**Product**
A stationary emergency standby generator, driven by a gas engine and housed for outdoor use. It supplies small commercial buildings when the mains fail.

**Who needs it**
- Clinics, shops and pumping stations with natural gas on site and no room for a fuel tank.
- Many are replacing an older set on an existing pad.

**Output and duty**
- 100 kW, 480 V, three phases, 60 Hz, power factor 0.8.
- Takes load within 10 s of the start signal.
- Up to 200 hours a year for 20 years.

**Site interfaces (fixed)**
- Four M12 pad anchors, 2,225 mm apart lengthwise and 904 mm crosswise; the first pair is 350 mm from the front.
- Gas: 1-1/4 NPT female inlet on the left (seen from the rear), 1,220 mm from the rear and 51 mm above the pad; supply 11 to 14 inches of water.
- Load cables rise from the pad. A separate transfer switch gives a start contact.

**Limits**
- Length 3,300 mm, width 1,100 mm, height 2,300 mm, over everything and in operation.
- Mass 1,500 kg, for the site crane.
- 75 dB(A) at 7 m.

**Environment and safety**
- Up to 40 °C, driving rain, 1.5 kPa of snow.
- No outside panel opening admits a 12 mm finger.
- Exhaust leaves upward, at least 1.75 m above the pad.
- US federal emission limits for stationary emergency spark-ignition engines.

**Service**
- One technician opens both sides with a key; no piece removed for this over 15 kg.
- Some sites leave only 900 mm beside the set.

**Making**
- 1,500 a year.
- The maker is a sheet-metal and machine shop with an iron foundry.
- Its punching press takes sheet up to 1,270 mm wide. It grinds round work only.

# The design

**What the brief turns into**

- 60 Hz from a four-pole alternator means 1,800 rpm. 100 kW there is 530 N m; I design for 560 N m, or 105.6 kW at the rotor, to cover alternator losses.
- At power factor 0.8 the current is 125,000 / (√3 × 480) = 150 A, so the breaker is 175 A.
- Duty is 200 × 20 = 4,000 hours.
- The anchors' 904 mm spacing largely sets the width of the base.

**1. Run the engine faster than the alternator**

A bought 6.8 L V10 gives 125 kW at 2,333 rpm. Coupled directly at 1,800 rpm, the same torque gives only 125 × 1,800 / 2,333 = 96 kW, short of 105.6. A larger engine would solve that, but adds mass and length. I keep the V10 and put a reduction behind its flywheel.

A belt reduction loses. At the crank the torque is 560 × 27/35 = 432 N m, so a 200 mm pulley would pull the engine's rear bearing sideways with over 4.3 kN. Gears keep their forces off the engine's bearings.

**2. One helical pair, bolted into a rigid drive line**

- 27 and 35 teeth turn 2,333 into 1,800 rpm. They share no factor, so wear spreads over all tooth pairs.
- Normal module 5, 160 mm centres and 60 mm width give a tooth force of 560 / 0.0903 m = 6.2 kN. The 14.4° helix adds 1.6 kN of thrust.
- The input gear runs between two roller bearings. The output gear overhangs the rotor shaft, beside a spherical roller bearing that takes load and thrust. I estimate its life at about 30,000 hours.
- Engine, gear case and alternator bolt together, so movement on the mounts can't disturb the gear centres. Four rubber mounts carry about 2.2 kN each on average.
- Rubber rollers between an iron ring on the flywheel and an iron star on the input shaft soften the firing pulses.

**3. Air from back to front, with the hot parts last**

Air enters the rear panel, passes alternator and engine, then the radiator and fan, and leaves through a louvred duct at the front. The mufflers stand in that duct, so the air meets them only after the radiator.

- The fan moves about 2.6 m³/s. With an estimated 90 kW of coolant heat, the rise is 90 / (2.6 × 1.1 × 1.005) = 31 K.
- A fan on the crank nose would have its lower edge 140 mm above the pad, below the rail tops, and its tips at 81 m/s. A belt lifts the 660 mm fan to 950 mm and slows it by 160/224 to 1,666 rpm, or 58 m/s at the tips.
- A shaft runs under the radiator to the belt. A flexible disc and a self-aligning bearing let the engine rock.
- 126 intake louvres give 0.33 m², about 8 m/s. Every louvre opens 6.5 mm. Five sloping splitters and a baffle behind them block most straight paths for spray and noise.

**4. Exhaust that fits under 2,300 mm**

Each bank has a pipe, bellows, muffler and three-way catalyst. Muffler and catalyst stacked above the roof would reach 1,393 + 635 + 578 = 2,606 mm. So the mufflers stand inside the duct and the catalysts rise above it, in louvred shields. Gas leaves at 1,988 mm. An oxygen sensor ahead of each catalyst lets the controller hold the mixture that the catalyst needs.

**5. A base that the pad bolts can reach**

The rails are 4 mm S235 channels, 161 mm high, with flanges outward. The anchor holes lie in the lower flanges, where a spanner reaches from outside. Inward flanges would put the nuts under the machinery. Cross members weld to the flat webs, and a 60 mm hole near each rail end takes the lifting gear.

**6. Doors for a 900 mm passage**

A hinged 685 mm door at right angles would leave 215 mm to pass. These doors lift off instead: two key latches at the top turn a quarter, the door tilts out, and its foot comes off two pins. The sheet weighs 685 × 1,133 × 1.5 mm × 7.85 g/cm³ = 9.1 kg, and the whole door about 11 kg.

**7. A light roof that bears snow**

The roof is 1.5 mm aluminium 5052: about 9 kg for its top sheet, against 26 in steel. Four folded bows stiffen it. The most heavily loaded bow carries 1.5 kPa × 0.49 m over 0.93 m, or 79 N m, which gives 63 MPa against a yield of about 160.

**Making it at 1,500 a year**

- Base, brackets, posts, doors and roof: laser cut and folded, so no press tools are needed. Base and roof are coated after welding.
- Louvred panels: punched, with louvres clear of the bends. The duct's sides are separate panels; folded from the front's sheet, they would need a blank over 2,100 mm wide.
- Gear case, cover, bearing carrier, pulleys and coupling: sand cast with 1.5° draft and machined where they locate.
- Gears: 16MnCr5, hobbed and case hardened, with ground bores. The pitch line runs at 17 m/s, so an outside gear shop must grind and crown the flanks.
- Shafts: 42CrMo4 in the gearbox, with ground seats and hardened seal tracks; C45 in the fan drive.
- Mufflers: rolled shells with laser-cut ends, and mandrel-bent pipes, under heat-resistant paint.
- Bought: engine, wound cores, bearings, radiator, fan, belt, catalysts, bellows, gas regulator, controller, breaker, battery, latches and fasteners.

**Assembly**

1. Weld and coat the base; fit mounts and gas train.
2. Press the wound rotor and exciter onto the bare shaft. Add bearings, cover, hot-fitted gears, case and stator.
3. Join this to the engine, lower the set onto its mounts and bolt it.
4. Fit bulkhead, fan drive and radiator; align the fan shaft's bearing in its slots.
5. Fit bellows, mufflers, battery, connection box and wiring.
6. Add posts, intake, roof and duct front, then catalysts, stacks and duct sides. Hang the doors last.

**Check against the brief**

| Target | Verdict |
|---|---|
| 100 kW, 480 V, 60 Hz | Speed met: 1,800 rpm. Torque not shown yet: the engine's 512 × 35/27 = 664 N m exceeds 560, but fan, gear and hot-air losses and the alternator's real efficiency must be worked out; output to be tested |
| Load within 10 s | To be tested; 12 V, 700 A battery |
| 4,000 hours | Drive-end bearing met by estimate, at about 30,000; gear teeth and shafts to be calculated, whole set to be tested |
| Anchors and gas inlet | Met, on the given positions |
| Gas supply pressure | To be tested at 11 inches and full load |
| Load cables, start contact | Cables met: floor entry below the breaker. Start contact to be tested with the controller |
| 3,300 × 1,100 × 2,300 mm | Met: 2,940 × 954 over louvres; about 2,065 high with rain flaps open |
| 1,500 kg | Met: 1,227 kg specified, to be weighed |
| 75 dB(A) | To be tested |
| 40 °C, rain | To be tested |
| Snow | Bows met: 63 MPa against 160; the roof sheet between them and the duct's unsupported top to be calculated and tested, with ribs added if they yield |
| 12 mm finger | Met: louvres open 6.5 mm |
| Exhaust above 1.75 m | Met: 1,988 mm |
| Emissions | To be tested |
| Key access, 15 kg, 900 mm | Met: about 11 kg a door, no swing |

**Weak spots I accept or must watch**

- The gearbox is splash-lubricated, without a cooler, though 17 m/s is above the usual 15 for splash. Its heat balance must be worked out before release, and an oil pump and cooler added if it runs too hot; its oil temperature needs a full-load test.
- The fan's support may resonate near the crank's 2,333 / 60 = 39 Hz. Calculate its natural frequency first and stiffen the fan bar if the two lie close; then watch it on the test stand.
- Changing the belt means removing a duct side with nine screws.
- The load-cable entry in the floor is open and must be closed on site.
- The rubber mounts have no snubbers: the set's movement in transport and under a short circuit is still to be calculated, and stops fitted if it overstrains them. Also, each door's earth lead must be unplugged before the door is carried away.

design.py (build123d, millimetres) builds the pieces and their assembly, and ends with product, the parts list, where each made piece names the folder of its shop programs. Its other words: bodies: what moves as one, the first standing still; joins: how the copies of a body hold; joints: a tree, each at 0 in the pose drawn; holds_by: the pair that keeps a setting, or hand, or load; couples: gears, screws, belts and cables; cables: drawn only; order: each copy with the way it comes from, and how far; show: about six seconds of the product at work; yearly: how many are made in a year; spec: the ratings, loads, sizes and flows of such a product; turn: leaves its place by turning. Part 1 of 4:

FILE: design.py
"""Enclosed 100 kW gas standby generator. x runs from the discharge duct to the intake end."""
import math
from itertools import cycle

from build123d import *


# Enclosure
LENGTH, WIDTH, BASE, EAVE, TOP = 2925, 935, 161, 1297, 1393
HALF, WALL = WIDTH / 2, EAVE - BASE
T = 1.5  # panel sheet
DEPTH, LIP, ROOF_LIP = 25, 20, 11  # returns and door stops
DUCT, EDGE = 600, 13  # length of the duct's sides; a screw's distance from a panel's edge
ROOF_X, ROOF_R = DUCT - DEPTH, 3
DOOR_XS, OPENING, DOOR_W, DOOR_H = (1183, 2337), 693, 685, 1133
DOOR_RIM, DOOR_FOOT, PIN_IN, PIN_SPAN = 19, 23, 14, 500  # a door's flanges and foot pins
BULB, PAD, PAD_GAP = 6.5, 12, 8  # sponge on the doors and under the battery strap, each squeezed by about a third
LOCK_SPAN, LOCK_Z = 541, 1276
LOCK_D, LOCK_FLAT, LOCK_PLUG = 16, 13.5, 11  # cam lock 16 x 25
JAMBS = [x + side * OPENING / 2 for x in DOOR_XS for side in (-1, 1)]
POST_XS = (710, 800, 1600, 1920, 2740, 2860)  # screws at the foot and head of the posts
SIDE_ZS, SIDE_TOP_XS = (204, 778, 1354), (43, 300, 557)
LOUVRE_L, LOUVRE_W, LOUVRE_H = 96, 14, 8
LOUVRE_PITCH, BANK, BANK_PITCH, COLUMN_GAP = 19.5, 6, 122, 31
DUCT_LOUVRE_Z, STACK_LOUVRE_Z = 633, 1467
INTAKE_L, INTAKE_PITCH, INTAKE_ROWS = 410, 17, 63  # long louvres: 0.33 m2 for 2.6 m3/s of air
BOW_X, BAY, BOW_W, BOW_H = 1100, 460, 70, 40
SPLITTER_X, SPLITTER_ZS, RIVET_SPAN, SPLITTER_SLOPE = 2872, range(332, 700, 90), 78, 45
BAFFLE_X, BAFFLE_ZS = 2794, (912, 1167)
BAFFLE_ENDS = (720, 1190)
STACK, STACK_X, STACK_Y, STACK_TOP, CAP_H, CAP_PLAY = 140, 261, 250, 1977, 20, 0.3
STACK_ZS, LAP_IN = (1417, 1677, 1937), 11
STACK_VENT = 98  # lets fan air up the shield
FOAM = 12
CLEAR, CLINCH, RIVET_HOLE = 7, 8.7, 5.1  # holes for M6 bolts, M6 clinch nuts and 4.8 rivets

# Base
PLATE, WEB, END_X = 4, 428, 90
LIFT_D, LIFT_X, LIFT_Z = 60, 42, 66
ANCHOR_D, ANCHOR_XS, ANCHOR_Y = 13.5, (350, 2575), 452
DECK, DECK_RIM, MOUNT_W, FLOOR_XS = 150, 70, 140, (1960, 2452)
MOUNT_X, MOUNT_Y, ISOLATOR_H = 1250, 240, 45  # the buffers are 50 high when free, and 45 under the set
FOOT_T, FOOT_R, FOOT_OUT, BLOCK_Y = 10, 12, 70, 170
GAS_X, GAS_Z, GAS_Y, GAS_D = 1705, 51, -330, 42.2  # 1-1/4 NPT inlet
RISER_X, REGULATOR_ZS, MIXER_Z, MIXER_REACH = 1835, (280, 440), 985, 55  # the gas rises well behind the manifolds
GAS_HOSE_ID, GAS_HOSE_R = 32, 250

# Drive line
FACE_X, CRANK_Z = 1790, 470
SAE_D, SAE_PILOT, SAE_PCD = 451, 409.5, 428.6  # SAE 3 flywheel housing
WHEEL_Z, WHEEL_PILOT, WHEEL_PCD = -62, 263.5, 244.5  # SAE 8 flywheel
MODULE, INPUT_TEETH, OUTPUT_TEETH, BACKLASH, CENTRES = 5, 27, 35, 0.2, 160
HELIX = math.acos(MODULE * (INPUT_TEETH + OUTPUT_TEETH) / (2 * CENTRES))  # 14.4 degrees; the input gear is right-handed
FACE_MODULE = MODULE / math.cos(HELIX)
GEAR_Z, GEAR_W, BREAK = 38, 60, 0.6
TIGHT, CORE_TIGHT, DOWEL_TIGHT = 0.07, 0.09, 0.02  # press fits
GEAR_TIGHT = 0.035  # H6/r5, so that the hardened gears go on under 200 C
DRAFT, FLANGE, SPIGOT, SPLIT_Z, GASKET, GASKET_GAP = 1.5, 14, 4, 104, 0.6, 0.5
POCKET_RS, CASE_WALL, LUG_D, BOSS_D = (82, 104), 12, 30, 122
SUMP_Y, SUMP_R, LEVEL_ANGLE = -100, 42, -25  # the sump holds 0.7 L of oil at the middle of the sight glass
BEARING_ID, BEARING_OD, BEARING_W, RELIEF_D = 55, 100, 21, 88  # NJ 211 on the input shaft, 6211 at the rotor's far end
ROTOR_BEARING_W = 31  # sealed spherical roller bearing 2211 beside the output gear
ROLLER_SEAT = BEARING_ID + 0.02  # m5
SEAL_OD, SEAL_W, TRACK_D, TRACK_NOSE, TRACK_LEAD = 72, 8, 54.9, 51.3, 4  # shaft seal 55 x 72 x 8; its track and lead-in as DIN 3760
FRONT_BEARING_Z, ROTOR_BEARING_Z, DRAIN_Z, SIGHT_Z, BREATHER_Z = 11, 118, 62, 35, 28  # the breather opens beside the teeth
END_FLOAT, INPUT_FLOAT, RELIEF, SEAT_LEAD, DOWEL_DEPTH, SPOT_D, CASE_BOLT_Z = 1, 0.4, 2, 1, 16, 24, 10
HUB_SNUG = 0.04  # P7 seat of the outer ring that turns with the fan
FRAME_ID, FRAME_OD, FRAME_PCD, CARRIER_D, REGISTER = 450, 466, 476, 510, 356
PAD_R, BOSS_LAND, CLAMP_PCD, CLAMP_D = 135, 64.5, 330, 8
VENT_D, VENT_PCD, SCREEN_SLOT, SCREEN_PITCH, SCREEN_TAP_DEPTH = 100, 242, 10, 12, 13
FRAME_Z, BOSS_Z, CARRIER_Z = SPLIT_Z + FLANGE, ROTOR_BEARING_Z + ROTOR_BEARING_W, 650
SCREEN_Z = CARRIER_Z + FLANGE + SPIGOT
CORE_Z, CORE_L, OVERHANG, EXCITER_Z, ROTOR_D, STATOR_D = 230, 300, 35, 590, 300, 410
END_D, PINION_SEAT, SHOULDER_D, CORE_SEAT = 48, 56, 66, 70
KEY_L, KEYS = 50, {END_D: (14, 9, 5.5, 3.8), PINION_SEAT: (16, 10, 6, 4.3), 20: (6, 6, 3.5, 2.8)}  # DIN 6885: width, height, depths in shaft and hub
STAR_ZS, STAR_HUB, STAR_D, VANES, VANE_W = (-73, -20, -10), 96, 186, 8, 12
RING_ID, RING_OD, RING_SEAT, RING_FLANGE, ROLLER_D, ROLLER_R, ROLLER_L = 182, 202, 216, 11, 22, 80, 42
END_PLATE_D, END_PLATE_T = 64, 10  # its bolt is tightened to 25 N m
SPACER = (SHOULDER_D + 2, PINION_SEAT + 0.2, GEAR_Z - FRONT_BEARING_Z - BEARING_W)
INPUT_STEPS = [(END_D + TIGHT, STAR_ZS[0] + 1), (TRACK_D, STAR_ZS[2]), (ROLLER_SEAT, FRONT_BEARING_Z - 1), (PINION_SEAT + GEAR_TIGHT, FRONT_BEARING_Z + BEARING_W + 1),
               (SHOULDER_D, GEAR_Z + GEAR_W), (ROLLER_SEAT, SPLIT_Z), (0, SPLIT_Z + BEARING_W)]  # each diameter and where it begins
ROTOR_STEPS = [(END_D + GEAR_TIGHT, GEAR_Z + 1), (TRACK_D, GEAR_Z + GEAR_W), (ROLLER_SEAT, ROTOR_BEARING_Z - 1), (SHOULDER_D, BOSS_Z),
               (78, CORE_Z - 20), (CORE_SEAT + CORE_TIGHT, CORE_Z), (SHOULDER_D + TIGHT, CORE_Z + CORE_L), (BEARING_ID + 0.01, CARRIER_Z), (0, CARRIER_Z + BEARING_W)]
REAR_MOUNT_X = FACE_X + CARRIER_Z + FLANGE + FOOT_OUT

# Cooling
BULKHEAD_X, BULKHEAD_T, BULKHEAD_ZS, FAN_Z, FAN_D = 590, 3, (3, 1360), 950, 660
BULKHEAD_PLAY = 0.75  # to each rail, so that the coated bulkhead drops into the welded base
GUARD_W, GUARD_L, GUARD_H, GUARD_Z = 170, 277, 135, 535
RADIATOR_X, RADIATOR_W, RADIATOR_H, RADIATOR_T, FILLER_X, SHROUD_T = 690, 730, 780, 90, 752, 2
TANK, TANK_Z, TANK_EAR, OVERFLOW_ID, OVERFLOW_OD = (120, 220, 70), 1000, 8, 8, 14  # coolant recovery tank
BAR_X, BAR_L, BAR_H, PULLEY_X, RIM_W, WEB_T = 450, 740, 140, 485, 20, 8
FAN_PITCH_D, DRIVE_PITCH_D, IDLER_PITCH_D = 224, 160, 100
BELT_W, BELT_H, BELT_TOP, GROOVE_DEPTH, GROOVE_ANGLE = 13, 8, 3.3, 12, 38  # V-belt, section A
FAN_HUB, DRIVE_HUB = (100, 55), (60, 45)  # diameter and length
HUB_BEARING, HUB_BORE, WASHER_D, WASHER_T = (25, 52, 37), 44, 33, 5
LINE_UP = 4  # the fan shaft's bearing is set so far up or down in its slots, in line with the crank
IDLER_Y, IDLER_Z, TENSIONER_Y, TENSIONER_Z = 100, 640, 190, 515
SHAFT_D, SHAFT_END_D, SHAFT_L, SHAFT_KEY_L = 25, 20, 350, 32
SHAFT_STEPS = [(SHAFT_END_D - 0.02, 1), (SHAFT_D - 0.02, DRIVE_HUB[1]), (SHAFT_END_D - 0.02, SHAFT_L + 1 - DRIVE_HUB[1]), (0, SHAFT_L)]
SPINDLE_L = PULLEY_X + FAN_HUB[1] - BAR_X - PLATE
SPINDLE_STEPS = [(48, 0), (32, 25), (HUB_BEARING[0] + 0.01, SPINDLE_L - HUB_BEARING[2]), (0, SPINDLE_L - 1)]
HOSE_ID, HOSE_OD, HOSE_GRIP, TOP_HOSE, LOW_HOSE = 38, 48, 0.6, (-120, 1305), (130, 330)
BLOCK_X, OUTLET_X, OUTLET_Z = 900, 950, 900

# Exhaust
PIPE_D, PIPE_WALL, PIPE_R, PIPE_RISE, PIPE_RUN, PIPE_Z = 63.5, 3, 160, 130, 190, 270
MANIFOLD_X, MANIFOLD_Z, PIPE_FLANGE_T, PIPE_GASKET, PIPE_BOLT_SPAN = 1200, PIPE_Z + PIPE_R + PIPE_RISE, 8, 1.5, 104
MANIFOLD_XS, HEAT_SHIELD_Y, HEAT_SHIELD_ZS, HEAT_SHIELD_T, LAGGING = (1080, 1610), 405, (500, 712), 1, 12
BELLOWS_L = MANIFOLD_X - STACK_X - 2 * (PIPE_R + PIPE_RUN)
FLAP_OPEN = 80  # the exhaust lifts a rain flap so far
WEEP_D, WEEP_AT = 4, 130  # drains the exhaust at its lowest point, inside the discharge duct
SENSOR_AT, SENSOR_THREAD, SENSOR_L, BUNG_D, BUNG_H = 70, 18, 55, 26, 13  # an M18x1.5 oxygen sensor ahead of each catalyst
MUFFLER_D, MUFFLER_L, MUFFLER_END_T, END_IN, OFFSET = 203, 635, 3, 4, 40
MUFFLER_Z = MANIFOLD_Z - END_IN - MUFFLER_END_T  # its floor is flush with the inlet, so that it drains
MUFFLER_Y, PIPE_Y = STACK_Y + OFFSET, STACK_Y + 2 * OFFSET
TAIL_Z, TAIL_L, CATALYST_Z, MOUTH_Z, BRACKET_W = 900, 560, 1410, STACK_TOP + 11, 140

# Electrics
BOX_X, BOX_Y, BOX_W, BOX_H, BOX_D, BOX_T, COVER_T = 2245, -285, 400, 1050, 106, 2.5, 2
BOX_FOOT_L, BOX_BOLT_SPAN = 94, 70  # the box stands free on two feet
COVER_Y, SEAM_Z, SEAM = BOX_Y - BOX_D - COVER_T, 930, 0.5
COVER_ZS, PANEL_ZS = (DECK + SEAM, SEAM_Z - SEAM), (SEAM_Z, DECK + BOX_H + SEAM + COVER_T)
BREAKER_BACK, BREAKER_FOOT = BOX_T - BOX_D - COVER_T, 8
LEAD_BOX_XS, LEAD_BOX_W, LEAD_BOX_H, LEAD_BOX_T = (2040, 2220), 180, 110, 3  # the alternator's terminal box
CONDUIT_X, CONDUIT_R, GLAND_D, GLAND_L = 2370, 110, 63, 12
CONTROLLER_AT, STOP_AT, BREAKER_AT = (BOX_X - 60, 1050), (BOX_X + 150, 1050), (BOX_X, 640)
BOARD_AT, BOARD_W, BOARD_H, STANDOFF = (BOX_X - 120, 860), 100, 70, 8
TERMINALS = {"battery": (-25, -26), "starter": (0, -26), "gas": (25, -26), "controller": (5, 26), "stop": (-25, 26)}  # on the relay board
GROMMET_AT, NEUTRAL_AT = (BOX_X - 120, 750), (BOX_X + 150, 420)
EARTH_X, EARTH_Y, EARTH_Z, P_CLIP_Z, P_CLIP_D, P_CLIP_REACH = 2380, -200, 260, 640, 25, 24
BATTERY_X, BATTERY_Y, BATTERY, TRAY_T, POST_D = 2200, 325, (318, 173, 205), 2, 18

THREAD_PITCH = {5: 0.8, 6: 1, 8: 1.25, 10: 1.5, 12: 1.75, 16: 1.5, 18: 1.5}
TAP_DRILL = {5: 4.2, 6: 5, 8: 6.8, 10: 8.5, 12: 10.2, 16: 14.5}

# Ways to face: local z points that way, and local y up
UP, DOWN, LEFT = Location(), Rot(180, 0, 0), Rot(90, 0, 0)
RIGHT, FORE, AFT = Rot(0, 0, 180) * LEFT, Rot(0, 0, -90) * LEFT, Rot(0, 0, 90) * LEFT
SIDES, OUT = (-1, 1), {-1: LEFT, 1: RIGHT}


def grid(way, xs, ys, zs):
    return [Pos(x, y, z) * way for x in xs for y in ys for z in zs]


def sides(xs, y, zs):
    return [at for s in SIDES for at in grid(OUT[s], xs, [s * y], zs)]


def about(middle, span):
    return middle - span / 2, middle + span / 2


def circle_of(pcd, angles):
    return [Rot(0, 0, a) * Pos(pcd / 2, 0, 0) for a in angles]


def each(places, pattern):
    return [place * at for place in places for at in pattern]


def seen_from(place, pattern):
    return each([place.inverse()], pattern)


def all_of(table):
    return [at for pattern in table.values() for at in pattern]


def behind(bolts, grip):
    return each(bolts, [Pos(0, 0, -grip) * DOWN])


# Where the pieces stand
RAILS = {s: Pos(LENGTH / 2, s * WEB, BASE / 2) * OUT[s] for s in SIDES}
MOUNT_MEMBERS = grid(DOWN, (MOUNT_X, REAR_MOUNT_X), [0], [DECK])
FLOOR = Pos(sum(FLOOR_XS) / 2, 0, DECK) * DOWN
ISOLATORS = grid(UP, (MOUNT_X, REAR_MOUNT_X), (-MOUNT_Y, MOUNT_Y), [DECK])
FOOT_Z, FOOT_H, SUPPORT_H = DECK + ISOLATOR_H, 310, 370
FEET = sides([MOUNT_X], BLOCK_Y, [FOOT_Z + FOOT_H / 2])
SUPPORT = Pos(REAR_MOUNT_X - FOOT_OUT, 0, FOOT_Z + SUPPORT_H / 2) * AFT
ENGINE = Pos(FACE_X, 0, CRANK_Z) * AFT
ABOVE = Pos(0, CENTRES, 0)
ROTOR = ENGINE * ABOVE
BULKHEAD = Pos(BULKHEAD_X, 0, sum(BULKHEAD_ZS) / 2) * AFT
SHROUD, RADIATOR, BAR, SPINDLE, FAN_PULLEY, FAN = grid(
    AFT, (BULKHEAD_X + BULKHEAD_T, RADIATOR_X, BAR_X, BAR_X + PLATE, PULLEY_X, PULLEY_X + FAN_HUB[1]), [0], [FAN_Z])
DRIVE_PULLEY = Pos(PULLEY_X, 0, CRANK_Z) * AFT
BEARING_UNIT = Pos(BULKHEAD_X, 0, CRANK_Z) * FORE
GUARD = Pos(BULKHEAD_X + BULKHEAD_T + GUARD_L / 2, 0, GUARD_Z) * Rot(0, 0, 90) * DOWN
IDLER = Pos(PULLEY_X, IDLER_Y, IDLER_Z) * AFT
TENSIONER = Pos(BULKHEAD_X, TENSIONER_Y, TENSIONER_Z) * AFT
MANIFOLDS = grid(UP, [MANIFOLD_X], (-PIPE_Y, PIPE_Y), [MANIFOLD_Z])
DOWN_PIPES = each(MANIFOLDS, [Rot(0, 0, 180)])
SENSOR = Pos(-PIPE_D / 2 - BUNG_H, 0, -SENSOR_AT) * FORE
SENSORS = each(DOWN_PIPES, [SENSOR])
HEAT_SHIELDS = [Pos(sum(MANIFOLD_XS) / 2, s * (HEAT_SHIELD_Y + HEAT_SHIELD_T), sum(HEAT_SHIELD_ZS) / 2) * OUT[-s] for s in SIDES]
MUFFLERS = [Pos(STACK_X, s * MUFFLER_Y, MUFFLER_Z) * Rot(0, 0, 90 * s) for s in SIDES]
BRACKETS = grid(FORE, [BAR_X], (-MUFFLER_Y, MUFFLER_Y), [FAN_Z])
GAS_INLET = Pos(GAS_X, -WEB, GAS_Z) * RIGHT
GAS_TURN = Rot(0, 0, math.degrees(math.atan2(RISER_X - GAS_X, -GAS_Y)))
MIXER_SPIGOT = Pos(GAS_X, 0, MIXER_Z) * GAS_TURN * LEFT * Pos(0, 0, MIXER_REACH)
RADIATOR_OUTLET = Pos(FILLER_X, LOW_HOSE[0], FAN_Z - RADIATOR_H / 2) * DOWN
OVERFLOW = Pos(FILLER_X, 25, FAN_Z + RADIATOR_H / 2 + 13) * RIGHT
TANK_AT = Pos(FILLER_X, RADIATOR_W / 2, TANK_Z) * RIGHT
TANK_SPIGOT = TANK_AT * Pos(0, TANK[1] / 2 + 3, TANK[2] / 2) * Rot(-90, 0, 0)
BOX = Pos(BOX_X, BOX_Y, DECK + BOX_H / 2) * LEFT
COVER, PANEL = [Pos(BOX_X, COVER_Y, sum(zs) / 2) * RIGHT for zs in (COVER_ZS, PANEL_ZS)]
LEAD_BOX = Pos(sum(LEAD_BOX_XS) / 2, 0, CRANK_Z + CENTRES + FRAME_OD / 2)
LID = LEAD_BOX * Pos(0, 0, LEAD_BOX_H)
CONDUIT_Z = LEAD_BOX.position.Z + LEAD_BOX_H / 2
GLANDS = [Pos(LEAD_BOX_XS[1], 0, CONDUIT_Z) * AFT, Pos(CONDUIT_X, BOX_Y, CONDUIT_Z) * RIGHT]
CONTROLLER, STOP, BREAKER = [Pos(x, COVER_Y, z) * LEFT for x, z in (CONTROLLER_AT, STOP_AT, BREAKER_AT)]
BOARD = Pos(BOARD_AT[0], BOX_Y - STANDOFF, BOARD_AT[1]) * LEFT
NEUTRAL = Pos(NEUTRAL_AT[0], BOX_Y - BOX_T, NEUTRAL_AT[1]) * LEFT
GROMMET = Pos(GROMMET_AT[0], BOX_Y, GROMMET_AT[1]) * LEFT
P_CLIP = Pos(GROMMET_AT[0], BOX_Y, P_CLIP_Z) * RIGHT
TRAY = Pos(BATTERY_X, BATTERY_Y, DECK)
STRAP = TRAY * Pos(0, 0, BATTERY[2] + PAD_GAP + 2 * TRAY_T) * DOWN
MID_Z = (BASE + EAVE) / 2
CORNER_POSTS = [Pos((ROOF_X + JAMBS[0]) / 2, s * HALF, MID_Z) * way for s, way in zip(SIDES, (RIGHT, DOWN * RIGHT))]
CENTRE_POSTS = [Pos((JAMBS[1] + JAMBS[2]) / 2, s * HALF, MID_Z) * OUT[-s] for s in SIDES]
REAR_POSTS = {s: Pos((JAMBS[3] + LENGTH) / 2, s * HALF, MID_Z) * OUT[-s] for s in SIDES}
REAR = Pos(LENGTH - T, 0, MID_Z) * FORE
SPLITTERS = [at * Rot(0, SPLITTER_SLOPE, 0) * Pos(0, 0, EDGE) * DOWN for at in grid(UP, [SPLITTER_X], [0], SPLITTER_ZS)]
BAFFLE = Pos(BAFFLE_X + EDGE, 0, sum(BAFFLE_ENDS) / 2) * FORE
ROOF = Pos((ROOF_X + LENGTH) / 2, 0, TOP) * DOWN
ROOF_RAILS = [Pos((ROOF_X + LENGTH) / 2, s * (HALF - T), EAVE + LIP / 2) * OUT[-s] for s in SIDES]
BOWS = grid(DOWN, range(BOW_X, LENGTH, BAY), [0], [TOP - T])
FRONT = Pos(0, 0, (BASE + TOP) / 2) * AFT
DUCT_SIDES = [Pos(DUCT / 2, s * (HALF + T), (BASE + TOP) / 2) * OUT[-s] for s in SIDES]
STACKS = grid(UP, [STACK_X], (-STACK_Y, STACK_Y), [TOP])
SHIELD_H = STACK_TOP - TOP - 2 * T
SHIELD = Pos(STACK / 2, -T / 2, SHIELD_H / 2) * FORE
CAP = Pos(0, 0, STACK_TOP - TOP) * DOWN
HALVES = circle_of(0, (0, 180))
RAIN_CAPS = grid(UP, [STACK_X], (-STACK_Y, STACK_Y), [MOUTH_Z])
FLAP_PIN = Pos(0, PIPE_D / 2 + 9, 2) * FORE
DOORS = [Pos(x, s * HALF, BASE + DOOR_H / 2) * OUT[-s] for s in SIDES for x in DOOR_XS]
DOOR_LOCKS = grid(DOWN * Rot(0, 0, -90), about(0, LOCK_SPAN), [LOCK_Z - BASE - DOOR_H / 2], [0])
LOCKS = each(DOORS, DOOR_LOCKS)
DOOR_STUDS = each(DOORS, [Pos(0, -DOOR_H / 2, PIN_IN) * Rot(-90, 0, 0)])

# Fasteners: the origin lies under the head, and the shank points to -z
QUARTERS = circle_of(0, (0, 90, 180, 270))
LAPS = grid(LEFT, [LAP_IN - STACK / 2], [-STACK / 2], [z - TOP for z in STACK_ZS])
CAP_SCREWS = each(QUARTERS, [Pos(0, -STACK / 2 - CAP_PLAY - T, STACK_TOP - TOP - CAP_H / 2 - T) * LEFT])
STACK_FEET = each(QUARTERS, [Pos(0, EDGE - STACK / 2, -T) * DOWN])
POCKET = [(SUMP_Y, SUMP_R), (0, POCKET_RS[0]), (CENTRES, POCKET_RS[1])]
CASE_LUGS = [Pos(0, y, 0) * at for (y, r), angles in zip(POCKET, [(220, 320), (0, 180), (-10, 60, 120, 190)]) for at in circle_of(2 * (r + 14), angles)]
DOWELS = grid(UP, about(0, sum(POCKET_RS) + 28), [CENTRES / 2], [0])
FRAME_LUGS = circle_of(FRAME_PCD, [22.5 + 45 * k for k in range(8)])
SAE_HOLES = circle_of(SAE_PCD, range(135, 420, 30))
WHEEL_HOLES = circle_of(WHEEL_PCD, range(0, 360, 60))
CASE_CLAMPS = circle_of(CLAMP_PCD, (0, 180, 235, 305))  # holes that hold the castings on the mill
COVER_CLAMPS = each([ABOVE], circle_of(CLAMP_PCD, (-25, 45, 135, 205)))
CARRIER_VENTS, SCREEN_HOLES = circle_of(VENT_PCD, range(0, 360, 60)), circle_of(300, (30, 150, 270))

FAN_HOLES = circle_of(76, range(45, 360, 90))
BOARD_HOLES = grid(UP, about(0, BOARD_W - 10), about(0, BOARD_H - 10), [0])
PLUGS = [Pos(0, y, z) * Rot(0, 0, angle) * Pos(r + CASE_WALL, 0, 0) * AFT
         for (y, r), angle, z in zip(POCKET, (-90, LEVEL_ANGLE, 90), (DRAIN_Z, SIGHT_Z, BREATHER_Z))]  # drain, sight glass and breather
POST_YS = about(0, WIDTH - 2 * EDGE)
M6X12 = {
    "controller": each([CONTROLLER], grid(UP, about(0, 240), about(0, 150), [PLATE])),
    "neutral": each([NEUTRAL], grid(UP, [0], about(0, 90), [PLATE])),
    "clip": [P_CLIP * Pos(P_CLIP_REACH, 0, 2)],
    "rear": grid(AFT, [LENGTH], POST_YS, (230, MID_Z + 50, 1230)),
    "baffle": sides([BAFFLE_X], HALF, BAFFLE_ZS),
    "side": sides([EDGE], HALF + T, SIDE_ZS) + sides(SIDE_TOP_XS, HALF + T, [TOP - EDGE]),
    "post": sides([DUCT - EDGE], HALF + T, SIDE_ZS[:2]),
    "skirt": sides([DUCT - EDGE], HALF + T, SIDE_ZS[2:]),
    "screen": each([ROTOR * Pos(0, 0, SCREEN_Z + T)], SCREEN_HOLES),
    "stator earth": [Pos(EARTH_X, -FRAME_OD / 2 - 12, CRANK_Z + CENTRES) * LEFT],
    "lid": each([LID], grid(UP, about(0, LEAD_BOX_XS[1] - LEAD_BOX_XS[0] - 20), about(0, LEAD_BOX_W - 20), [T])),
    "cover": grid(LEFT, about(BOX_X, BOX_W + 2 * EDGE), [COVER_Y], (190, 540, 890)),
    "panel": grid(LEFT, about(BOX_X, BOX_W + 2 * EDGE), [COVER_Y], (970, 1160)),
    "eave": grid(DOWN, POST_XS, POST_YS, [EAVE - T]),
    "rear eave": grid(DOWN, [LENGTH - EDGE], about(0, 600), [EAVE - T]),
    "duct": grid(FORE, [ROOF_X - T], (-300, 0, 300), [TOP - EDGE]),
    "lap": each(each(STACKS, HALVES), LAPS),
    "stack": each(STACKS, STACK_FEET),
    "cap": each(STACKS, CAP_SCREWS),
}
M6X16 = {
    "box": grid(UP, about(BOX_X, BOX_W - 2 * EDGE - 2), about(BOX_Y - BOX_D / 2, BOX_BOLT_SPAN), [DECK + BOX_T]),
    "breaker": each([BREAKER], grid(UP, about(0, 44), about(0, 194), [BREAKER_BACK + BREAKER_FOOT])),
    "battery": each([TRAY], grid(UP, about(0, BATTERY[0] + 36), about(0, 24), [2 * TRAY_T])),
    "foot": grid(UP, POST_XS, POST_YS, [BASE + T]),
    "sill": grid(UP, [EDGE], POST_YS, [BASE + T]),
    "guard": grid(FORE, [BULKHEAD_X], about(0, GUARD_W - 34), about(GUARD_Z - GUARD_H / 2, 80)),
    "floor earth": [Pos(EARTH_X, EARTH_Y, DECK)],
    "box earth": [Pos(EARTH_X, BOX_Y, EARTH_Z) * RIGHT],
    "cover earth": [Pos(EARTH_X, COVER_Y, EARTH_Z + 50) * LEFT],
    "panel earth": [Pos(EARTH_X + 40, COVER_Y, SEAM_Z + 60) * LEFT],
}
M8X20 = {
    "radiator": sides([RADIATOR_X + 18], RADIATOR_W / 2 + SHROUD_T, about(FAN_Z, 600)),
    "tank": each([TANK_AT], grid(UP, [0], about(0, 140), [TANK_EAR])),
    "fan": each([FAN * Pos(0, 0, 5)], FAN_HOLES),
    "spindle end": [FAN * Pos(0, 0, WASHER_T)],
    "shaft end": [Pos(PULLEY_X - WASHER_T, 0, CRANK_Z) * FORE],
}
M10X20 = {
    "shroud": grid(FORE, [BULKHEAD_X], about(0, 660), about(FAN_Z, 710)),
    "bar": grid(FORE, [BULKHEAD_X - PLATE], about(0, BAR_L + 50), about(FAN_Z, 100)),
    "muffler": each(BRACKETS, grid(DOWN, [0], about(0, 90), [-PLATE])),
    "bulkhead": sides(about(BULKHEAD_X + 45, 44), BULKHEAD_T + BULKHEAD_PLAY - WEB, (30, 130)),
    "gas": each([GAS_INLET], grid(DOWN, about(0, 84), [0], [-PLATE])),
    "tensioner": [TENSIONER * Pos(0, 0, BULKHEAD_T)],
}
M10X30 = {
    "wheel": each([ENGINE * Pos(0, 0, WHEEL_Z + RING_FLANGE)], WHEEL_HOLES),
    "bell": each([ENGINE * Pos(0, 0, FLANGE - RELIEF)], SAE_HOLES),
    "frame": [ROTOR * at * Pos(0, 0, SPLIT_Z) * DOWN for at in FRAME_LUGS],
    "carrier": each([ROTOR * Pos(0, 0, CARRIER_Z + FLANGE)], FRAME_LUGS[:4]),
    "bearing": each([BEARING_UNIT], grid(UP, about(0, 70), about(0, 70), [14])),
}
HOT_BOLTS = {
    "pipe": each(MANIFOLDS, grid(DOWN, [0], about(0, PIPE_BOLT_SPAN), [-PIPE_FLANGE_T])),
    "heat shield": each(HEAT_SHIELDS, grid(DOWN, (-200, 0, 200), [MANIFOLD_Z + 85 - sum(HEAT_SHIELD_ZS) / 2], [0])),
}
M10X40 = {"support": each([ROTOR * Pos(0, 0, CARRIER_Z + FLANGE + FOOT_T)], FRAME_LUGS[4:])}
M10X110 = {"case": [ENGINE * at * Pos(0, 0, CASE_BOLT_Z) * DOWN for at in CASE_LUGS]}
END_PLATES = [ENGINE * Pos(0, 0, STAR_ZS[0]) * DOWN, ROTOR * Pos(0, 0, GEAR_Z) * DOWN]
M12X30 = {
    "engine": sides(about(MOUNT_X, 100), BLOCK_Y + FOOT_T, (430, 480)),
    "star": [END_PLATES[0] * Pos(0, 0, END_PLATE_T)],
    "gear": [END_PLATES[1] * Pos(0, 0, END_PLATE_T)],
    "spindle": [BAR * DOWN],
}
PINS = {"pin": grid(UP, [x for middle in DOOR_XS for x in about(middle, PIN_SPAN)], about(0, WIDTH - 2 * PIN_IN), [BASE])}
M6_GRIPS = {"box": BOX_T + PLATE, "foot": T + PLATE, "sill": T + PLATE, "guard": 2 * BULKHEAD_T,
            "floor earth": PLATE, "box earth": BOX_T, "cover earth": COVER_T, "panel earth": COVER_T}
CLINCH_GRIPS = {"battery": 2 * TRAY_T + PLATE, "breaker": BREAKER_FOOT + BOX_T, "cover": COVER_T + BOX_T, "panel": COVER_T + BOX_T, "cap": 2 * T + CAP_PLAY,
                "controller": PLATE + COVER_T, "neutral": PLATE + BOX_T, "clip": 2 + BOX_T,
                **dict.fromkeys(("rear", "baffle", "side", "post", "skirt", "eave", "rear eave", "duct", "lap", "stack"), 2 * T)}
CLINCH_NUTS = {key + " nut": behind({**M6X12, **M6X16}[key], grip) for key, grip in CLINCH_GRIPS.items()}  # in thin sheet, and where no spanner reaches
M5_NUTS = {"pin nut": behind(PINS["pin"], PLATE)}
M6_NUTS = {**{key + " nut": behind(M6X16[key], grip) for key, grip in M6_GRIPS.items()}, "door nut": each(DOOR_STUDS, [Pos(0, 0, T)])}
M10_NUTS = {**{key: behind(M10X20[key], PLATE + BULKHEAD_T) for key in ("bar", "muffler")},
            "bulkhead": behind(M10X20["bulkhead"], PLATE + BULKHEAD_PLAY + BULKHEAD_T), "bearing": behind(M10X30["bearing"], 14 + BULKHEAD_T),
            "shroud": behind(M10X20["shroud"], BULKHEAD_T + SHROUD_T)}
M12_NUTS = {"stud": behind(ISOLATORS, PLATE), "isolator": each(ISOLATORS, [Pos(0, 0, ISOLATOR_H + FOOT_T)])}
RIVETS = {"rivet": [Pos((at * Pos(x, 0, EDGE)).position) * Pos(0, s * HALF, 0) * OUT[s] for s in SIDES for at in SPLITTERS for x in about(0, RIVET_SPAN)]}
BOARD_SCREWS = {"board": each([BOARD * Pos(0, 0, 1.6)], BOARD_HOLES)}


# Features
def rounds(d, z0, z1, places=(UP,), mode=Mode.ADD):
    with Locations(*each(places, [Pos(0, 0, (z0 + z1) / 2)])):
        Cylinder(d / 2, abs(z1 - z0), mode=mode)


def holes(d, z0, z1, places=(UP,)):
    rounds(d, z0, z1, places, Mode.SUBTRACT)


def pierce(place, pattern, d, depth=10):
    """Holes for a pattern of fasteners, in the piece that stands at `place`."""
    holes(d, -depth, 1, seen_from(place, pattern))


def block(xs, ys, zs, places=(UP,), mode=Mode.ADD):
    with Locations(*each(places, [Pos(sum(xs) / 2, sum(ys) / 2, sum(zs) / 2)])):
        Box(xs[1] - xs[0], ys[1] - ys[0], zs[1] - zs[0], mode=mode)


def turned(*points):
    """A solid of revolution from (radius, z) corners."""
    with BuildPart() as body:
        with BuildSketch(Plane.XZ):
            Polygon(*points)
        revolve(axis=Axis.Z)
    return body.part


def section(t, r, legs):
    """A flange that rises from the edge x = 0 of a sheet on z = 0. Legs are outside sizes; a negative one turns outward."""
    outside, ways = [Vector(-r - t - 1, 0), Vector(0, 0)], [Vector(1, 0)]
    for leg in legs:
        ways.append(ways[-1].rotate(Axis.Z, math.copysign(90, leg)))
        outside.append(outside[-1] + ways[-1] * abs(leg))
    across = [ways[0]] + [a + b for a, b in zip(ways, ways[1:])] + [ways[-1]]
    inside = [point + way.rotate(Axis.Z, 90) * t for point, way in zip(outside, across)]
    with BuildSketch(Plane.XZ) as strip:
        Polygon(*outside, *inside[::-1])
        for leg, convex, concave in zip(legs, outside[1:], inside[1:]):
            fillet(strip.vertices().sort_by_distance(convex)[0], r + t if leg > 0 else r)
            fillet(strip.vertices().sort_by_distance(concave)[0], r if leg > 0 else r + t)
    return strip.sketch


def flange(t, length, legs, r=None, inset=0):
    """The flange along y; its last leg is shorter by `inset` at each end."""
    r = r or t
    with BuildPart() as bent:
        extrude(section(t, r, legs), length / 2 - inset, both=True)
        if inset:
            flat = abs(legs[-2]) - (r + t if legs[-1] > 0 else r)
            extrude(section(t, r, [*legs[:-2], math.copysign(flat, legs[-2])]), length / 2, both=True)
    return bent.part


def pan(l, w, t, east=(), west=(), north=(), south=(), r=None, inset=0, tabs=None):
    """A sheet l x w outside, with flanges toward +z; `tabs` is the length of the north and south ones, if they are short."""
    bend = (r or t) + t
    xs = (-l / 2 + bend * bool(west), l / 2 - bend * bool(east))
    ys = (-w / 2 + bend * bool(south), w / 2 - bend * bool(north))
    edges = [(east, (l / 2, sum(ys) / 2), 0), (north, (sum(xs) / 2, w / 2), 90), (west, (-l / 2, sum(ys) / 2), 180), (south, (sum(xs) / 2, -w / 2), 270)]
    with BuildPart() as sheet:
        block(xs, ys, (0, t))
        for legs, middle, angle in edges:
            if legs:
                length = (tabs or xs[1] - xs[0]) if angle % 180 else ys[1] - ys[0]
                with Locations(Location(middle, angle)):
                    add(flange(t, length, legs, r, inset * (len(legs) > 1)))
    return sheet.part


def wing(l, side):
    """The outer face of a pan's east (1) or west (-1) flange; side * x runs along its leg."""
    return Pos(side * l / 2, 0, 0) * Rot(0, -90 * side, 0)


def stand_on_feet(l, w, t, height, foot, length):
    """Turns the south ends of a pan's east and west flanges inward."""
    block(about(0, 2 * l), (-w / 2, 2 * t - w / 2), (0, height), mode=Mode.SUBTRACT)
    with Locations(*[wing(l, s) * Pos(s * height / 2, -w / 2, 0) * Rot(0, 0, -90) for s in SIDES]):
        add(flange(t, length, [foot]))


def banks(count, low):
    return [low + bank * BANK_PITCH + k * LOUVRE_PITCH for bank in range(count) for k in range(BANK)]


def louvres(face, columns, ys, l=LOUVRE_L):
    """Hoods that stand out of the face and open downward, in rows at ys."""
    hood = Rot(-90, 0, 0) * Wedge(l, LOUVRE_H, LOUVRE_W, LOUVRE_H, 0, l - LOUVRE_H, 0, align=(Align.CENTER, Align.MIN, Align.CENTER), mode=Mode.PRIVATE)
    xs = [(k - (columns - 1) / 2) * (l + COLUMN_GAP) for k in range(columns)]
    for z, mode in ((0, Mode.ADD), (T, Mode.SUBTRACT)):
        with Locations(*each([face], grid(UP, xs, ys, [z]))):
            add(hood, mode=mode)


def wrap(*circles):
    """The outline of a band round circles (x, y, r), given anticlockwise."""
    ways = [math.atan2(v - y, u - x) - math.acos((r - q) / math.hypot(u - x, v - y)) for (x, y, r), (u, v, q) in zip(circles, circles[1:] + circles[:1])]
    with BuildSketch() as band:
        with BuildLine():
            arcs = [CenterArc((x, y), r, math.degrees(a), math.degrees(b - a) % 360) for (x, y, r), a, b in zip(circles, ways[-1:] + ways, ways)]
            for a, b in zip(arcs, arcs[1:] + arcs[:1]):
                Line(a @ 1, b @ 0)
        make_face()
    return band.sketch


def draw(outline, z0, z1, mode=Mode.ADD):
    """A cast feature, whose draft narrows it from z0 to z1."""
    face = Pos(0, 0, z0) * outline.face()
    extrude(face if z1 > z0 else -face, abs(z1 - z0), taper=DRAFT, mode=mode)


def disc(d, at=UP):
    with BuildSketch() as face:
        with Locations(at):
            Circle(d / 2)
    return face.sketch


def blend(part, z, r):
    """Fillets the roots of what stands on the face at height z."""
    floors = part.faces().filter_by(Plane.XY).filter_by_position(Axis.Z, z - 0.01, z + 0.01)
    fillet([edge for floor in floors for wire in floor.inner_wires() for edge in wire.edges()], r)


def bent_tube(od, bore, r, *points):
    with BuildPart() as tube:
        with BuildLine() as path:
            FilletPolyline(*points, radius=r)
        with BuildSketch(Plane(points[0], z_dir=Vector(points[1]) - Vector(points[0]))):
            Circle(od / 2)
            Circle(bore / 2, mode=Mode.SUBTRACT)
        sweep(path=path.wire())
    return tube.part


def sleeve(od, bore, length):
    with BuildPart() as ring:
        rounds(od, 0, length)
        holes(bore, 0, length)
    return ring.part


def shaft_outline(steps, lead=0.5):
    """(radius, z) corners of a stepped shaft, with a chamfer on each outer corner but the slightest."""
    points, before = [], 0
    for d, z in steps:
        if 0 < d - before < 2:
            points += [(before / 2, z), (d / 2, z)]
        elif d == TRACK_D:
            points += [(before / 2, z), (TRACK_NOSE / 2, z), (d / 2, z + TRACK_LEAD)]
        elif d > before:
            points += [(before / 2, z), (d / 2 - lead, z), (d / 2, z + lead)]
        else:
            points += [(before / 2, z - lead), (before / 2 - lead, z), (d / 2, z)]
        before = d
    return points


def tapped_end(d, at):
    """A blind thread 2.5 d deep in a shaft's end; `at` faces into the shaft."""
    core = TAP_DRILL[d] / 2
    with Locations(at):
        add(turned((0, 0), (d / 2, 0), (d / 2, 2.5 * d), (core, 2.5 * d), (core, 3 * d), (0, 3 * d + 0.36 * core)), mode=Mode.SUBTRACT)


def seat(d, mouth, floor, at=UP):
    """A bore for a seal or a bearing, with a lead-in of 30 degrees."""
    lead = math.copysign(SEAT_LEAD, floor - mouth)
    bore = turned((0, mouth), (d / 2 + SEAT_LEAD * math.tan(math.radians(30)), mouth), (d / 2, mouth + lead), (d / 2, floor), (0, floor))
    add(at * bore, mode=Mode.SUBTRACT)


def key_place(d, z):
    """The floor of a keyseat on the +y side of a shaft."""
    return Pos(0, d / 2 - KEYS[d][2], z) * Rot(-90, 0, 0) * Rot(0, 0, 90)


def keyseat(d, z, length):
    with BuildSketch(Plane(key_place(d, z))) as slot:
        SlotOverall(length, KEYS[d][0])
    extrude(slot.sketch, KEYS[d][1], mode=Mode.SUBTRACT)


def keyed_bore(d, z0, z1):
    r = d / 2
    add(turned((0, z0), (r + BREAK, z0), (r, z0 + BREAK), (r, z1 - BREAK), (r + BREAK, z1), (0, z1)), mode=Mode.SUBTRACT)
    block(about(0, KEYS[d][0]), (0, d / 2 + KEYS[d][3]), (z0, z1), mode=Mode.SUBTRACT)


INPUT_KEYS = {END_D: (STAR_ZS[0] + STAR_ZS[2]) / 2, PINION_SEAT: GEAR_Z + GEAR_W / 2}
SHAFT_KEYS = (DRIVE_HUB[1] / 2, SHAFT_L + 1 - DRIVE_HUB[1] / 2)


# Base
def make_rail(side):
    place = RAILS[side]
    with BuildPart() as rail:
        add(pan(LENGTH, BASE, PLATE, north=[HALF - WEB], south=[HALF - WEB]))
        holes(LIFT_D, 0, PLATE, grid(UP, about(0, LENGTH - 2 * LIFT_X), [LIFT_Z - BASE / 2], [0]))
        pierce(place, grid(UP, ANCHOR_XS, [side * ANCHOR_Y], [PLATE]), ANCHOR_D)
        pierce(place, M6X16["foot"] + M6X16["sill"], CLEAR)
        pierce(place, PINS["pin"], 5.3)
        pierce(place, [GAS_INLET], 50)
        pierce(place, M10X20["gas"] + M10X20["bulkhead"], 11)
    return rail.part


def make_left_rail():
    return make_rail(-1)


def make_right_rail():
    return make_rail(1)


def make_end_member():
    with BuildPart() as member:
        add(pan(2 * WEB, BASE, PLATE, north=[HALF - WEB], south=[HALF - WEB]))
    return member.part


def make_mount_member():
    with BuildPart() as member:
        add(pan(MOUNT_W, 2 * WEB, PLATE, east=[DECK_RIM], west=[DECK_RIM]))
        pierce(MOUNT_MEMBERS[0], ISOLATORS, 13.5)
    return member.part


def make_floor_pan():
    with BuildPart() as floor:
        add(pan(FLOOR_XS[1] - FLOOR_XS[0], 2 * WEB, PLATE, east=[DECK_RIM], west=[DECK_RIM]))
        pierce(FLOOR, M6X16["box"] + M6X16["floor earth"], CLEAR)
        pierce(FLOOR, M6X16["battery"], CLINCH)
        with BuildSketch(Plane(FLOOR.inverse() * Pos(BOX_X, BOX_Y - BOX_D / 2, DECK))):
            RectangleRounded(BOX_W - 74, 102, 10)  # entry for the load cables
        extrude(amount=-PLATE, mode=Mode.SUBTRACT)
    return floor.part

def make_engine_foot():
    with BuildPart() as foot:
        add(pan(160, FOOT_H, FOOT_T, south=[FOOT_OUT + 40], r=FOOT_R))
        pierce(FEET[0], M12X30["engine"] + M12_NUTS["isolator"], 13.5, 12)
    return foot.part


def make_alternator_support():
    with BuildPart() as support:
        add(pan(2 * MOUNT_Y + 80, SUPPORT_H, FOOT_T, south=[FOOT_OUT + 40], r=FOOT_R))
        holes(REGISTER + 10, 0, FOOT_T, seen_from(SUPPORT, [ROTOR * Pos(0, 0, CARRIER_Z + FLANGE)]))
        pierce(SUPPORT, M10X40["support"], 11, 12)
        pierce(SUPPORT, M12_NUTS["isolator"], 13.5, 12)
    return support.part


# Coupling, gearbox and alternator
def vanes(r0, r1, first):
    with PolarLocations((r0 + r1) / 2, VANES, first):
        return Rectangle(r1 - r0, VANE_W, mode=Mode.PRIVATE)


def coupling_ring_casting(stock=0):
    top, flange = STAR_ZS[1] - 2, WHEEL_Z + RING_FLANGE + 2
    with BuildSketch() as room:
        Circle(RING_ID / 2)
        add(vanes(ROLLER_R - 8, RING_ID, 180 / VANES), mode=Mode.SUBTRACT)
        fillet(room.vertices(), 3)
    with BuildPart() as ring:
        draw(disc(WHEEL_PILOT + 2 * stock + 1), WHEEL_Z - stock, flange)
        draw(disc(RING_OD), flange, top)
        blend(ring, flange, 3)
        draw(room.sketch, top, WHEEL_Z - 4, Mode.SUBTRACT)
    return ring.part


def make_coupling_ring():
    with BuildPart() as ring:
        add(coupling_ring_casting())
        rounds(WHEEL_PILOT - 0.05, WHEEL_Z, 0, mode=Mode.INTERSECT)
        holes(11, WHEEL_Z, 0, WHEEL_HOLES)
        add(Pos(0, 0, WHEEL_Z + RING_FLANGE) * sleeve(SAE_D, RING_SEAT, 3), mode=Mode.SUBTRACT)
    return ring.part


def coupling_star_casting(stock=0):
    front, web, back = STAR_ZS
    with BuildSketch() as star:
        Circle(ROLLER_R - 10)
        add(vanes(40, ROLLER_R + 8, 0))
        fillet(star.vertices(), 3)
    with BuildPart() as casting:
        draw(disc(STAR_D + 2 * stock + 1), back + stock, web)
        draw(star.sketch, web, web - ROLLER_L + 3)
        draw(disc(STAR_HUB), web - ROLLER_L + 3, front - stock)
        blend(casting, web - ROLLER_L + 3, 3)
        blend(casting, web, 2)
        draw(disc(END_D - 8), front - 4, back + 4, Mode.SUBTRACT)
    return casting.part


def make_coupling_star():
    with BuildPart() as star:
        add(coupling_star_casting())
        rounds(STAR_D, STAR_ZS[0], STAR_ZS[2], mode=Mode.INTERSECT)
        keyed_bore(END_D, STAR_ZS[0], STAR_ZS[2])
    return star.part


def make_damper():
    """Rubber rollers between the vanes of ring and star, on one web."""
    with BuildPart() as damper:
        for at in circle_of(2 * ROLLER_R, [(k + 0.5) * 180 / VANES for k in range(2 * VANES)]):
            draw(disc(ROLLER_D + 1, at), 0, ROLLER_L)
        add(sleeve(2 * ROLLER_R - 19, 2 * ROLLER_R - 44, 2.5))
    return damper.part


def case_outline(out=CASE_WALL):
    with BuildSketch() as outline:
        add(gear_pocket(out))
        with Locations(*CASE_LUGS, *DOWELS):
            Circle(LUG_D / 2)
        offset(amount=8)
        offset(amount=-8)  # rounds the corners beside the lugs
    return outline.sketch


def gear_pocket(out=0):
    return wrap(*[(0, y, r + out) for y, r in POCKET + POCKET[1:2]])


def gear_case_casting(stock=0):
    with BuildPart() as case:
        draw(wrap((0, 0, SAE_D / 2 + 2), (0, CENTRES, POCKET_RS[1] + 40)), -SPIGOT, FLANGE)
        draw(case_outline(), FLANGE, SPLIT_Z - GASKET_GAP + stock)
        draw(gear_pocket(), SPLIT_Z + 5, FLANGE, Mode.SUBTRACT)
        draw(disc(BOSS_D), FLANGE, FRONT_BEARING_Z + BEARING_W - 1)
        blend(case, FLANGE, 4)
        fillet(case.faces().filter_by(Plane.XY).filter_by_position(Axis.Z, FLANGE - 0.1, FLANGE + 0.1).sort_by(SortBy.AREA)[0].outer_wire().edges(), 4)
        draw(disc(SEAL_OD - 10), GEAR_Z, -SPIGOT - 4, Mode.SUBTRACT)
    return case.part


def make_gear_case():
    with BuildPart() as case:
        add(gear_case_casting())
        add(Pos(0, 0, -SPIGOT) * sleeve(2 * SAE_D, SAE_PILOT, SPIGOT), mode=Mode.SUBTRACT)
        seat(BEARING_OD, FRONT_BEARING_Z + BEARING_W - 1, FRONT_BEARING_Z)
        holes(RELIEF_D, FRONT_BEARING_Z - RELIEF, GEAR_Z)
        seat(SEAL_OD, FRONT_BEARING_Z - RELIEF, 0)
        holes(CLAMP_D, -SPIGOT, FLANGE, CASE_CLAMPS)
        holes(11, -SPIGOT, SPLIT_Z, SAE_HOLES + CASE_LUGS)
        holes(SPOT_D, FLANGE - RELIEF, FLANGE + 1, SAE_HOLES)
        holes(SPOT_D, -SPIGOT, CASE_BOLT_Z, CASE_LUGS)
        holes(8 - DOWEL_TIGHT, SPLIT_Z - DOWEL_DEPTH, SPLIT_Z, DOWELS)
        holes(7.8, SPLIT_Z - DOWEL_DEPTH - 2, SPLIT_Z, DOWELS)
        holes(16, -CASE_WALL - 8, 1, PLUGS)
    return case.part


def make_case_gasket():
    with BuildPart() as gasket:
        extrude(case_outline(CASE_WALL - 2), GASKET)
        extrude(gear_pocket(), GASKET, mode=Mode.SUBTRACT)
        holes(11, 0, GASKET, CASE_LUGS)
        holes(8.5, 0, GASKET, DOWELS)
    return gasket.part


def case_cover_casting():
    face = FRAME_Z + SPIGOT
    with BuildPart() as cover:
        draw(wrap((0, SUMP_Y, SUMP_R + 40), (0, CENTRES, CARRIER_D / 2)), SPLIT_Z - SPIGOT, face)
        for at in (UP, ABOVE):
            draw(disc(BOSS_D, at), face, BOSS_Z)
        blend(cover, face, 3)
        draw(disc(SEAL_OD - 10, ABOVE), BOSS_Z + 1, SPLIT_Z - 5, Mode.SUBTRACT)
    return cover.part


def make_case_cover():
    with BuildSketch(Plane.XY.offset(FRAME_Z)) as land:
        Circle(CARRIER_D)
        add(wrap((0, 0, BOSS_LAND), (0, CENTRES, REGISTER / 2)), mode=Mode.SUBTRACT)
    with BuildPart() as cover:
        add(case_cover_casting())
        extrude(land.sketch, SPIGOT, mode=Mode.SUBTRACT)
        extrude(Pos(0, 0, SPLIT_Z) * wrap((0, SUMP_Y, PAD_R), (0, CENTRES, PAD_R)), SPIGOT, dir=(0, 0, -1), mode=Mode.SUBTRACT)
        holes(SPOT_D, 0, SPLIT_Z, each([ABOVE], FRAME_LUGS))
        seat(BEARING_OD, SPLIT_Z, SPLIT_Z + BEARING_W + INPUT_FLOAT)
        holes(RELIEF_D, SPLIT_Z, SPLIT_Z + BEARING_W + INPUT_FLOAT + RELIEF)
        seat(SEAL_OD, SPLIT_Z, SPLIT_Z + SEAT_LEAD + SEAL_W, ABOVE)
        holes(RELIEF_D, ROTOR_BEARING_Z - RELIEF, CORE_Z, [ABOVE])
        seat(BEARING_OD, BOSS_Z, ROTOR_BEARING_Z, ABOVE)
        holes(11, SPLIT_Z, CORE_Z, each([ABOVE], FRAME_LUGS))
        holes(10, SPLIT_Z, CORE_Z, CASE_LUGS)
        holes(8, SPLIT_Z, CORE_Z, DOWELS)
        holes(CLAMP_D, 0, CORE_Z, COVER_CLAMPS)
    return cover.part


def bearing_carrier_casting():
    with BuildPart() as carrier:
        draw(disc(CARRIER_D), CARRIER_Z - SPIGOT, SCREEN_Z)
        draw(disc(BOSS_D + 4), SCREEN_Z, CARRIER_Z + BEARING_W + 12)
        blend(carrier, SCREEN_Z, 4)
        for at in CARRIER_VENTS:
            draw(disc(VENT_D, at), SCREEN_Z + 4, CARRIER_Z - SPIGOT - 4, Mode.SUBTRACT)
    return carrier.part


def make_bearing_carrier():
    with BuildPart() as carrier:
        add(bearing_carrier_casting())
        add(Pos(0, 0, CARRIER_Z - SPIGOT) * sleeve(2 * CARRIER_D, REGISTER, SPIGOT), mode=Mode.SUBTRACT)
        add(Pos(0, 0, CARRIER_Z + FLANGE) * sleeve(2 * CARRIER_D, REGISTER, SPIGOT), mode=Mode.SUBTRACT)
        seat(BEARING_OD, CARRIER_Z - SPIGOT, CARRIER_Z + BEARING_W + END_FLOAT)
        holes(RELIEF_D, CORE_Z, CARRIER_Z + BEARING_W + END_FLOAT + RELIEF)
        holes(11, CORE_Z, CARRIER_Z + 2 * FLANGE, FRAME_LUGS)
        holes(6, SCREEN_Z - SCREEN_TAP_DEPTH, SCREEN_Z, SCREEN_HOLES)
        holes(TAP_DRILL[6], SCREEN_Z - SCREEN_TAP_DEPTH - 3, SCREEN_Z, SCREEN_HOLES)
    return carrier.part


def make_vent_screen():
    """Keeps fingers from the exciter."""
    with BuildPart() as screen:
        add(sleeve(REGISTER - 2, BOSS_D + 13, T))
        with BuildSketch(*CARRIER_VENTS):
            for y in [(k - 3.5) * SCREEN_PITCH for k in range(8)]:
                with Locations((0, y)):
                    SlotOverall(round(math.sqrt(VENT_D ** 2 - 4 * y ** 2)), SCREEN_SLOT)
        extrude(amount=T, mode=Mode.SUBTRACT)
        holes(CLEAR, 0, T, SCREEN_HOLES)
    return screen.part


def gear_lead(teeth):
    return math.pi * FACE_MODULE * teeth / math.tan(HELIX)


def make_gear(teeth, bore, hand):
    """Helical teeth of 20 degrees. A gear shop grinds and crowns the hardened flanks; here they are hobbed to size"""
    pitch, pressure = FACE_MODULE * teeth / 2, math.atan(math.tan(math.radians(20)) / math.cos(HELIX))
    base, root, tip = pitch * math.cos(pressure), pitch - 1.25 * MODULE, pitch + MODULE

    def flank(r, side):
        roll = math.acos(min(1, base / r))
        angle = (math.pi * FACE_MODULE / 2 - BACKLASH) / (2 * pitch) + math.tan(pressure) - pressure - math.tan(roll) + roll
        return r * math.cos(angle), side * r * math.sin(angle)

    radii = [root - 1 + (tip - root + 1) * k / 10 for k in range(11)]
    with BuildSketch() as tooth:
        with BuildLine():
            for side in SIDES:
                Spline(*[flank(r, side) for r in radii])
            ThreePointArc(flank(tip, -1), (tip, 0), flank(tip, 1))
            Line(flank(root - 1, -1), flank(root - 1, 1))
        make_face()
    with BuildPart() as gear:
        with BuildSketch() as wheel:
            Circle(root)
            with PolarLocations(0, teeth, 90):
                add(tooth.sketch)
            fillet([v for v in wheel.vertices() if math.hypot(v.X, v.Y) < root + 0.1 and abs(v.Y) > 0.01], 0.4 * MODULE)
        add(Solid.extrude_linear_with_rotation(wheel.face(), (0, 0, 0), (0, 0, GEAR_W), hand * 360 * GEAR_W / gear_lead(teeth)))
        keyed_bore(bore, 0, GEAR_W)
    return gear.part


def make_input_gear():
    return make_gear(INPUT_TEETH, PINION_SEAT, 1)


def make_output_gear():
    return make_gear(OUTPUT_TEETH, END_D, -1)


def make_input_shaft():
    with BuildPart() as shaft:
        add(turned(*shaft_outline(INPUT_STEPS)))
        tapped_end(12, Pos(0, 0, INPUT_STEPS[0][1]))
        for d, z in INPUT_KEYS.items():
            keyseat(d, z, KEY_L)
    return shaft.part


def make_rotor_shaft():
    with BuildPart() as shaft:
        add(turned(*shaft_outline(ROTOR_STEPS)))
        tapped_end(12, Pos(0, 0, ROTOR_STEPS[0][1]))
        keyseat(END_D, INPUT_KEYS[PINION_SEAT], KEY_L)
    return shaft.part


def make_spacer():
    return sleeve(*SPACER)


def make_end_plate():
    return sleeve(END_PLATE_D, 13.5, END_PLATE_T)


# Cooling
def make_bulkhead():
    with BuildPart() as wall:
        add(pan(2 * (WEB - BULKHEAD_PLAY), BULKHEAD_ZS[1] - BULKHEAD_ZS[0], BULKHEAD_T, east=[85], west=[85]))
        pierce(BULKHEAD, [SHROUD], FAN_D + 20)
        pierce(BULKHEAD, [BEARING_UNIT], 45)
        pierce(BULKHEAD, grid(FORE, [BULKHEAD_X], (-PIPE_Y, PIPE_Y), [PIPE_Z]), 104)
        pierce(BULKHEAD, M6X16["guard"], CLEAR)
        pierce(BULKHEAD, M10X20["bulkhead"] + M10X20["bar"] + M10X20["tensioner"] + M10X20["shroud"], 11, 20)
        with BuildSketch():
            with Locations(*[(at.position.X, at.position.Y) for at in seen_from(BULKHEAD, M10X30["bearing"])]):
                SlotCenterToCenter(2 * LINE_UP, 11, rotation=90)
        extrude(amount=BULKHEAD_T, mode=Mode.SUBTRACT)
    return wall.part


def make_shaft_guard():
    with BuildPart() as guard:
        add(pan(GUARD_W, GUARD_L, BULKHEAD_T, [GUARD_H], [GUARD_H]))
        stand_on_feet(GUARD_W, GUARD_L, BULKHEAD_T, GUARD_H, 30, GUARD_H - 2 * EDGE)
        pierce(GUARD, M6X16["guard"], CLEAR)
    return guard.part


def make_fan_shroud():
    rim = [RADIATOR_X + 33 - BULKHEAD_X - BULKHEAD_T]
    with BuildPart() as shroud:
        add(pan(RADIATOR_W + 2 * SHROUD_T, RADIATOR_H + 2 * SHROUD_T + 2, SHROUD_T, rim, rim, rim, rim))
        holes(FAN_D + 20, 0, SHROUD_T)
        pierce(SHROUD, M10X20["shroud"], 11)
        pierce(SHROUD, M8X20["radiator"], 9)
    return shroud.part


def make_fan_bar():
    leg = [BULKHEAD_X - BAR_X - PLATE, -45]
    with BuildPart() as bar:
        add(pan(BAR_L, BAR_H, PLATE, leg, leg, [30], [30]))
        pierce(BAR, M10X20["bar"] + M10X20["muffler"], 11)
        holes(13.5, 0, PLATE)
    return bar.part
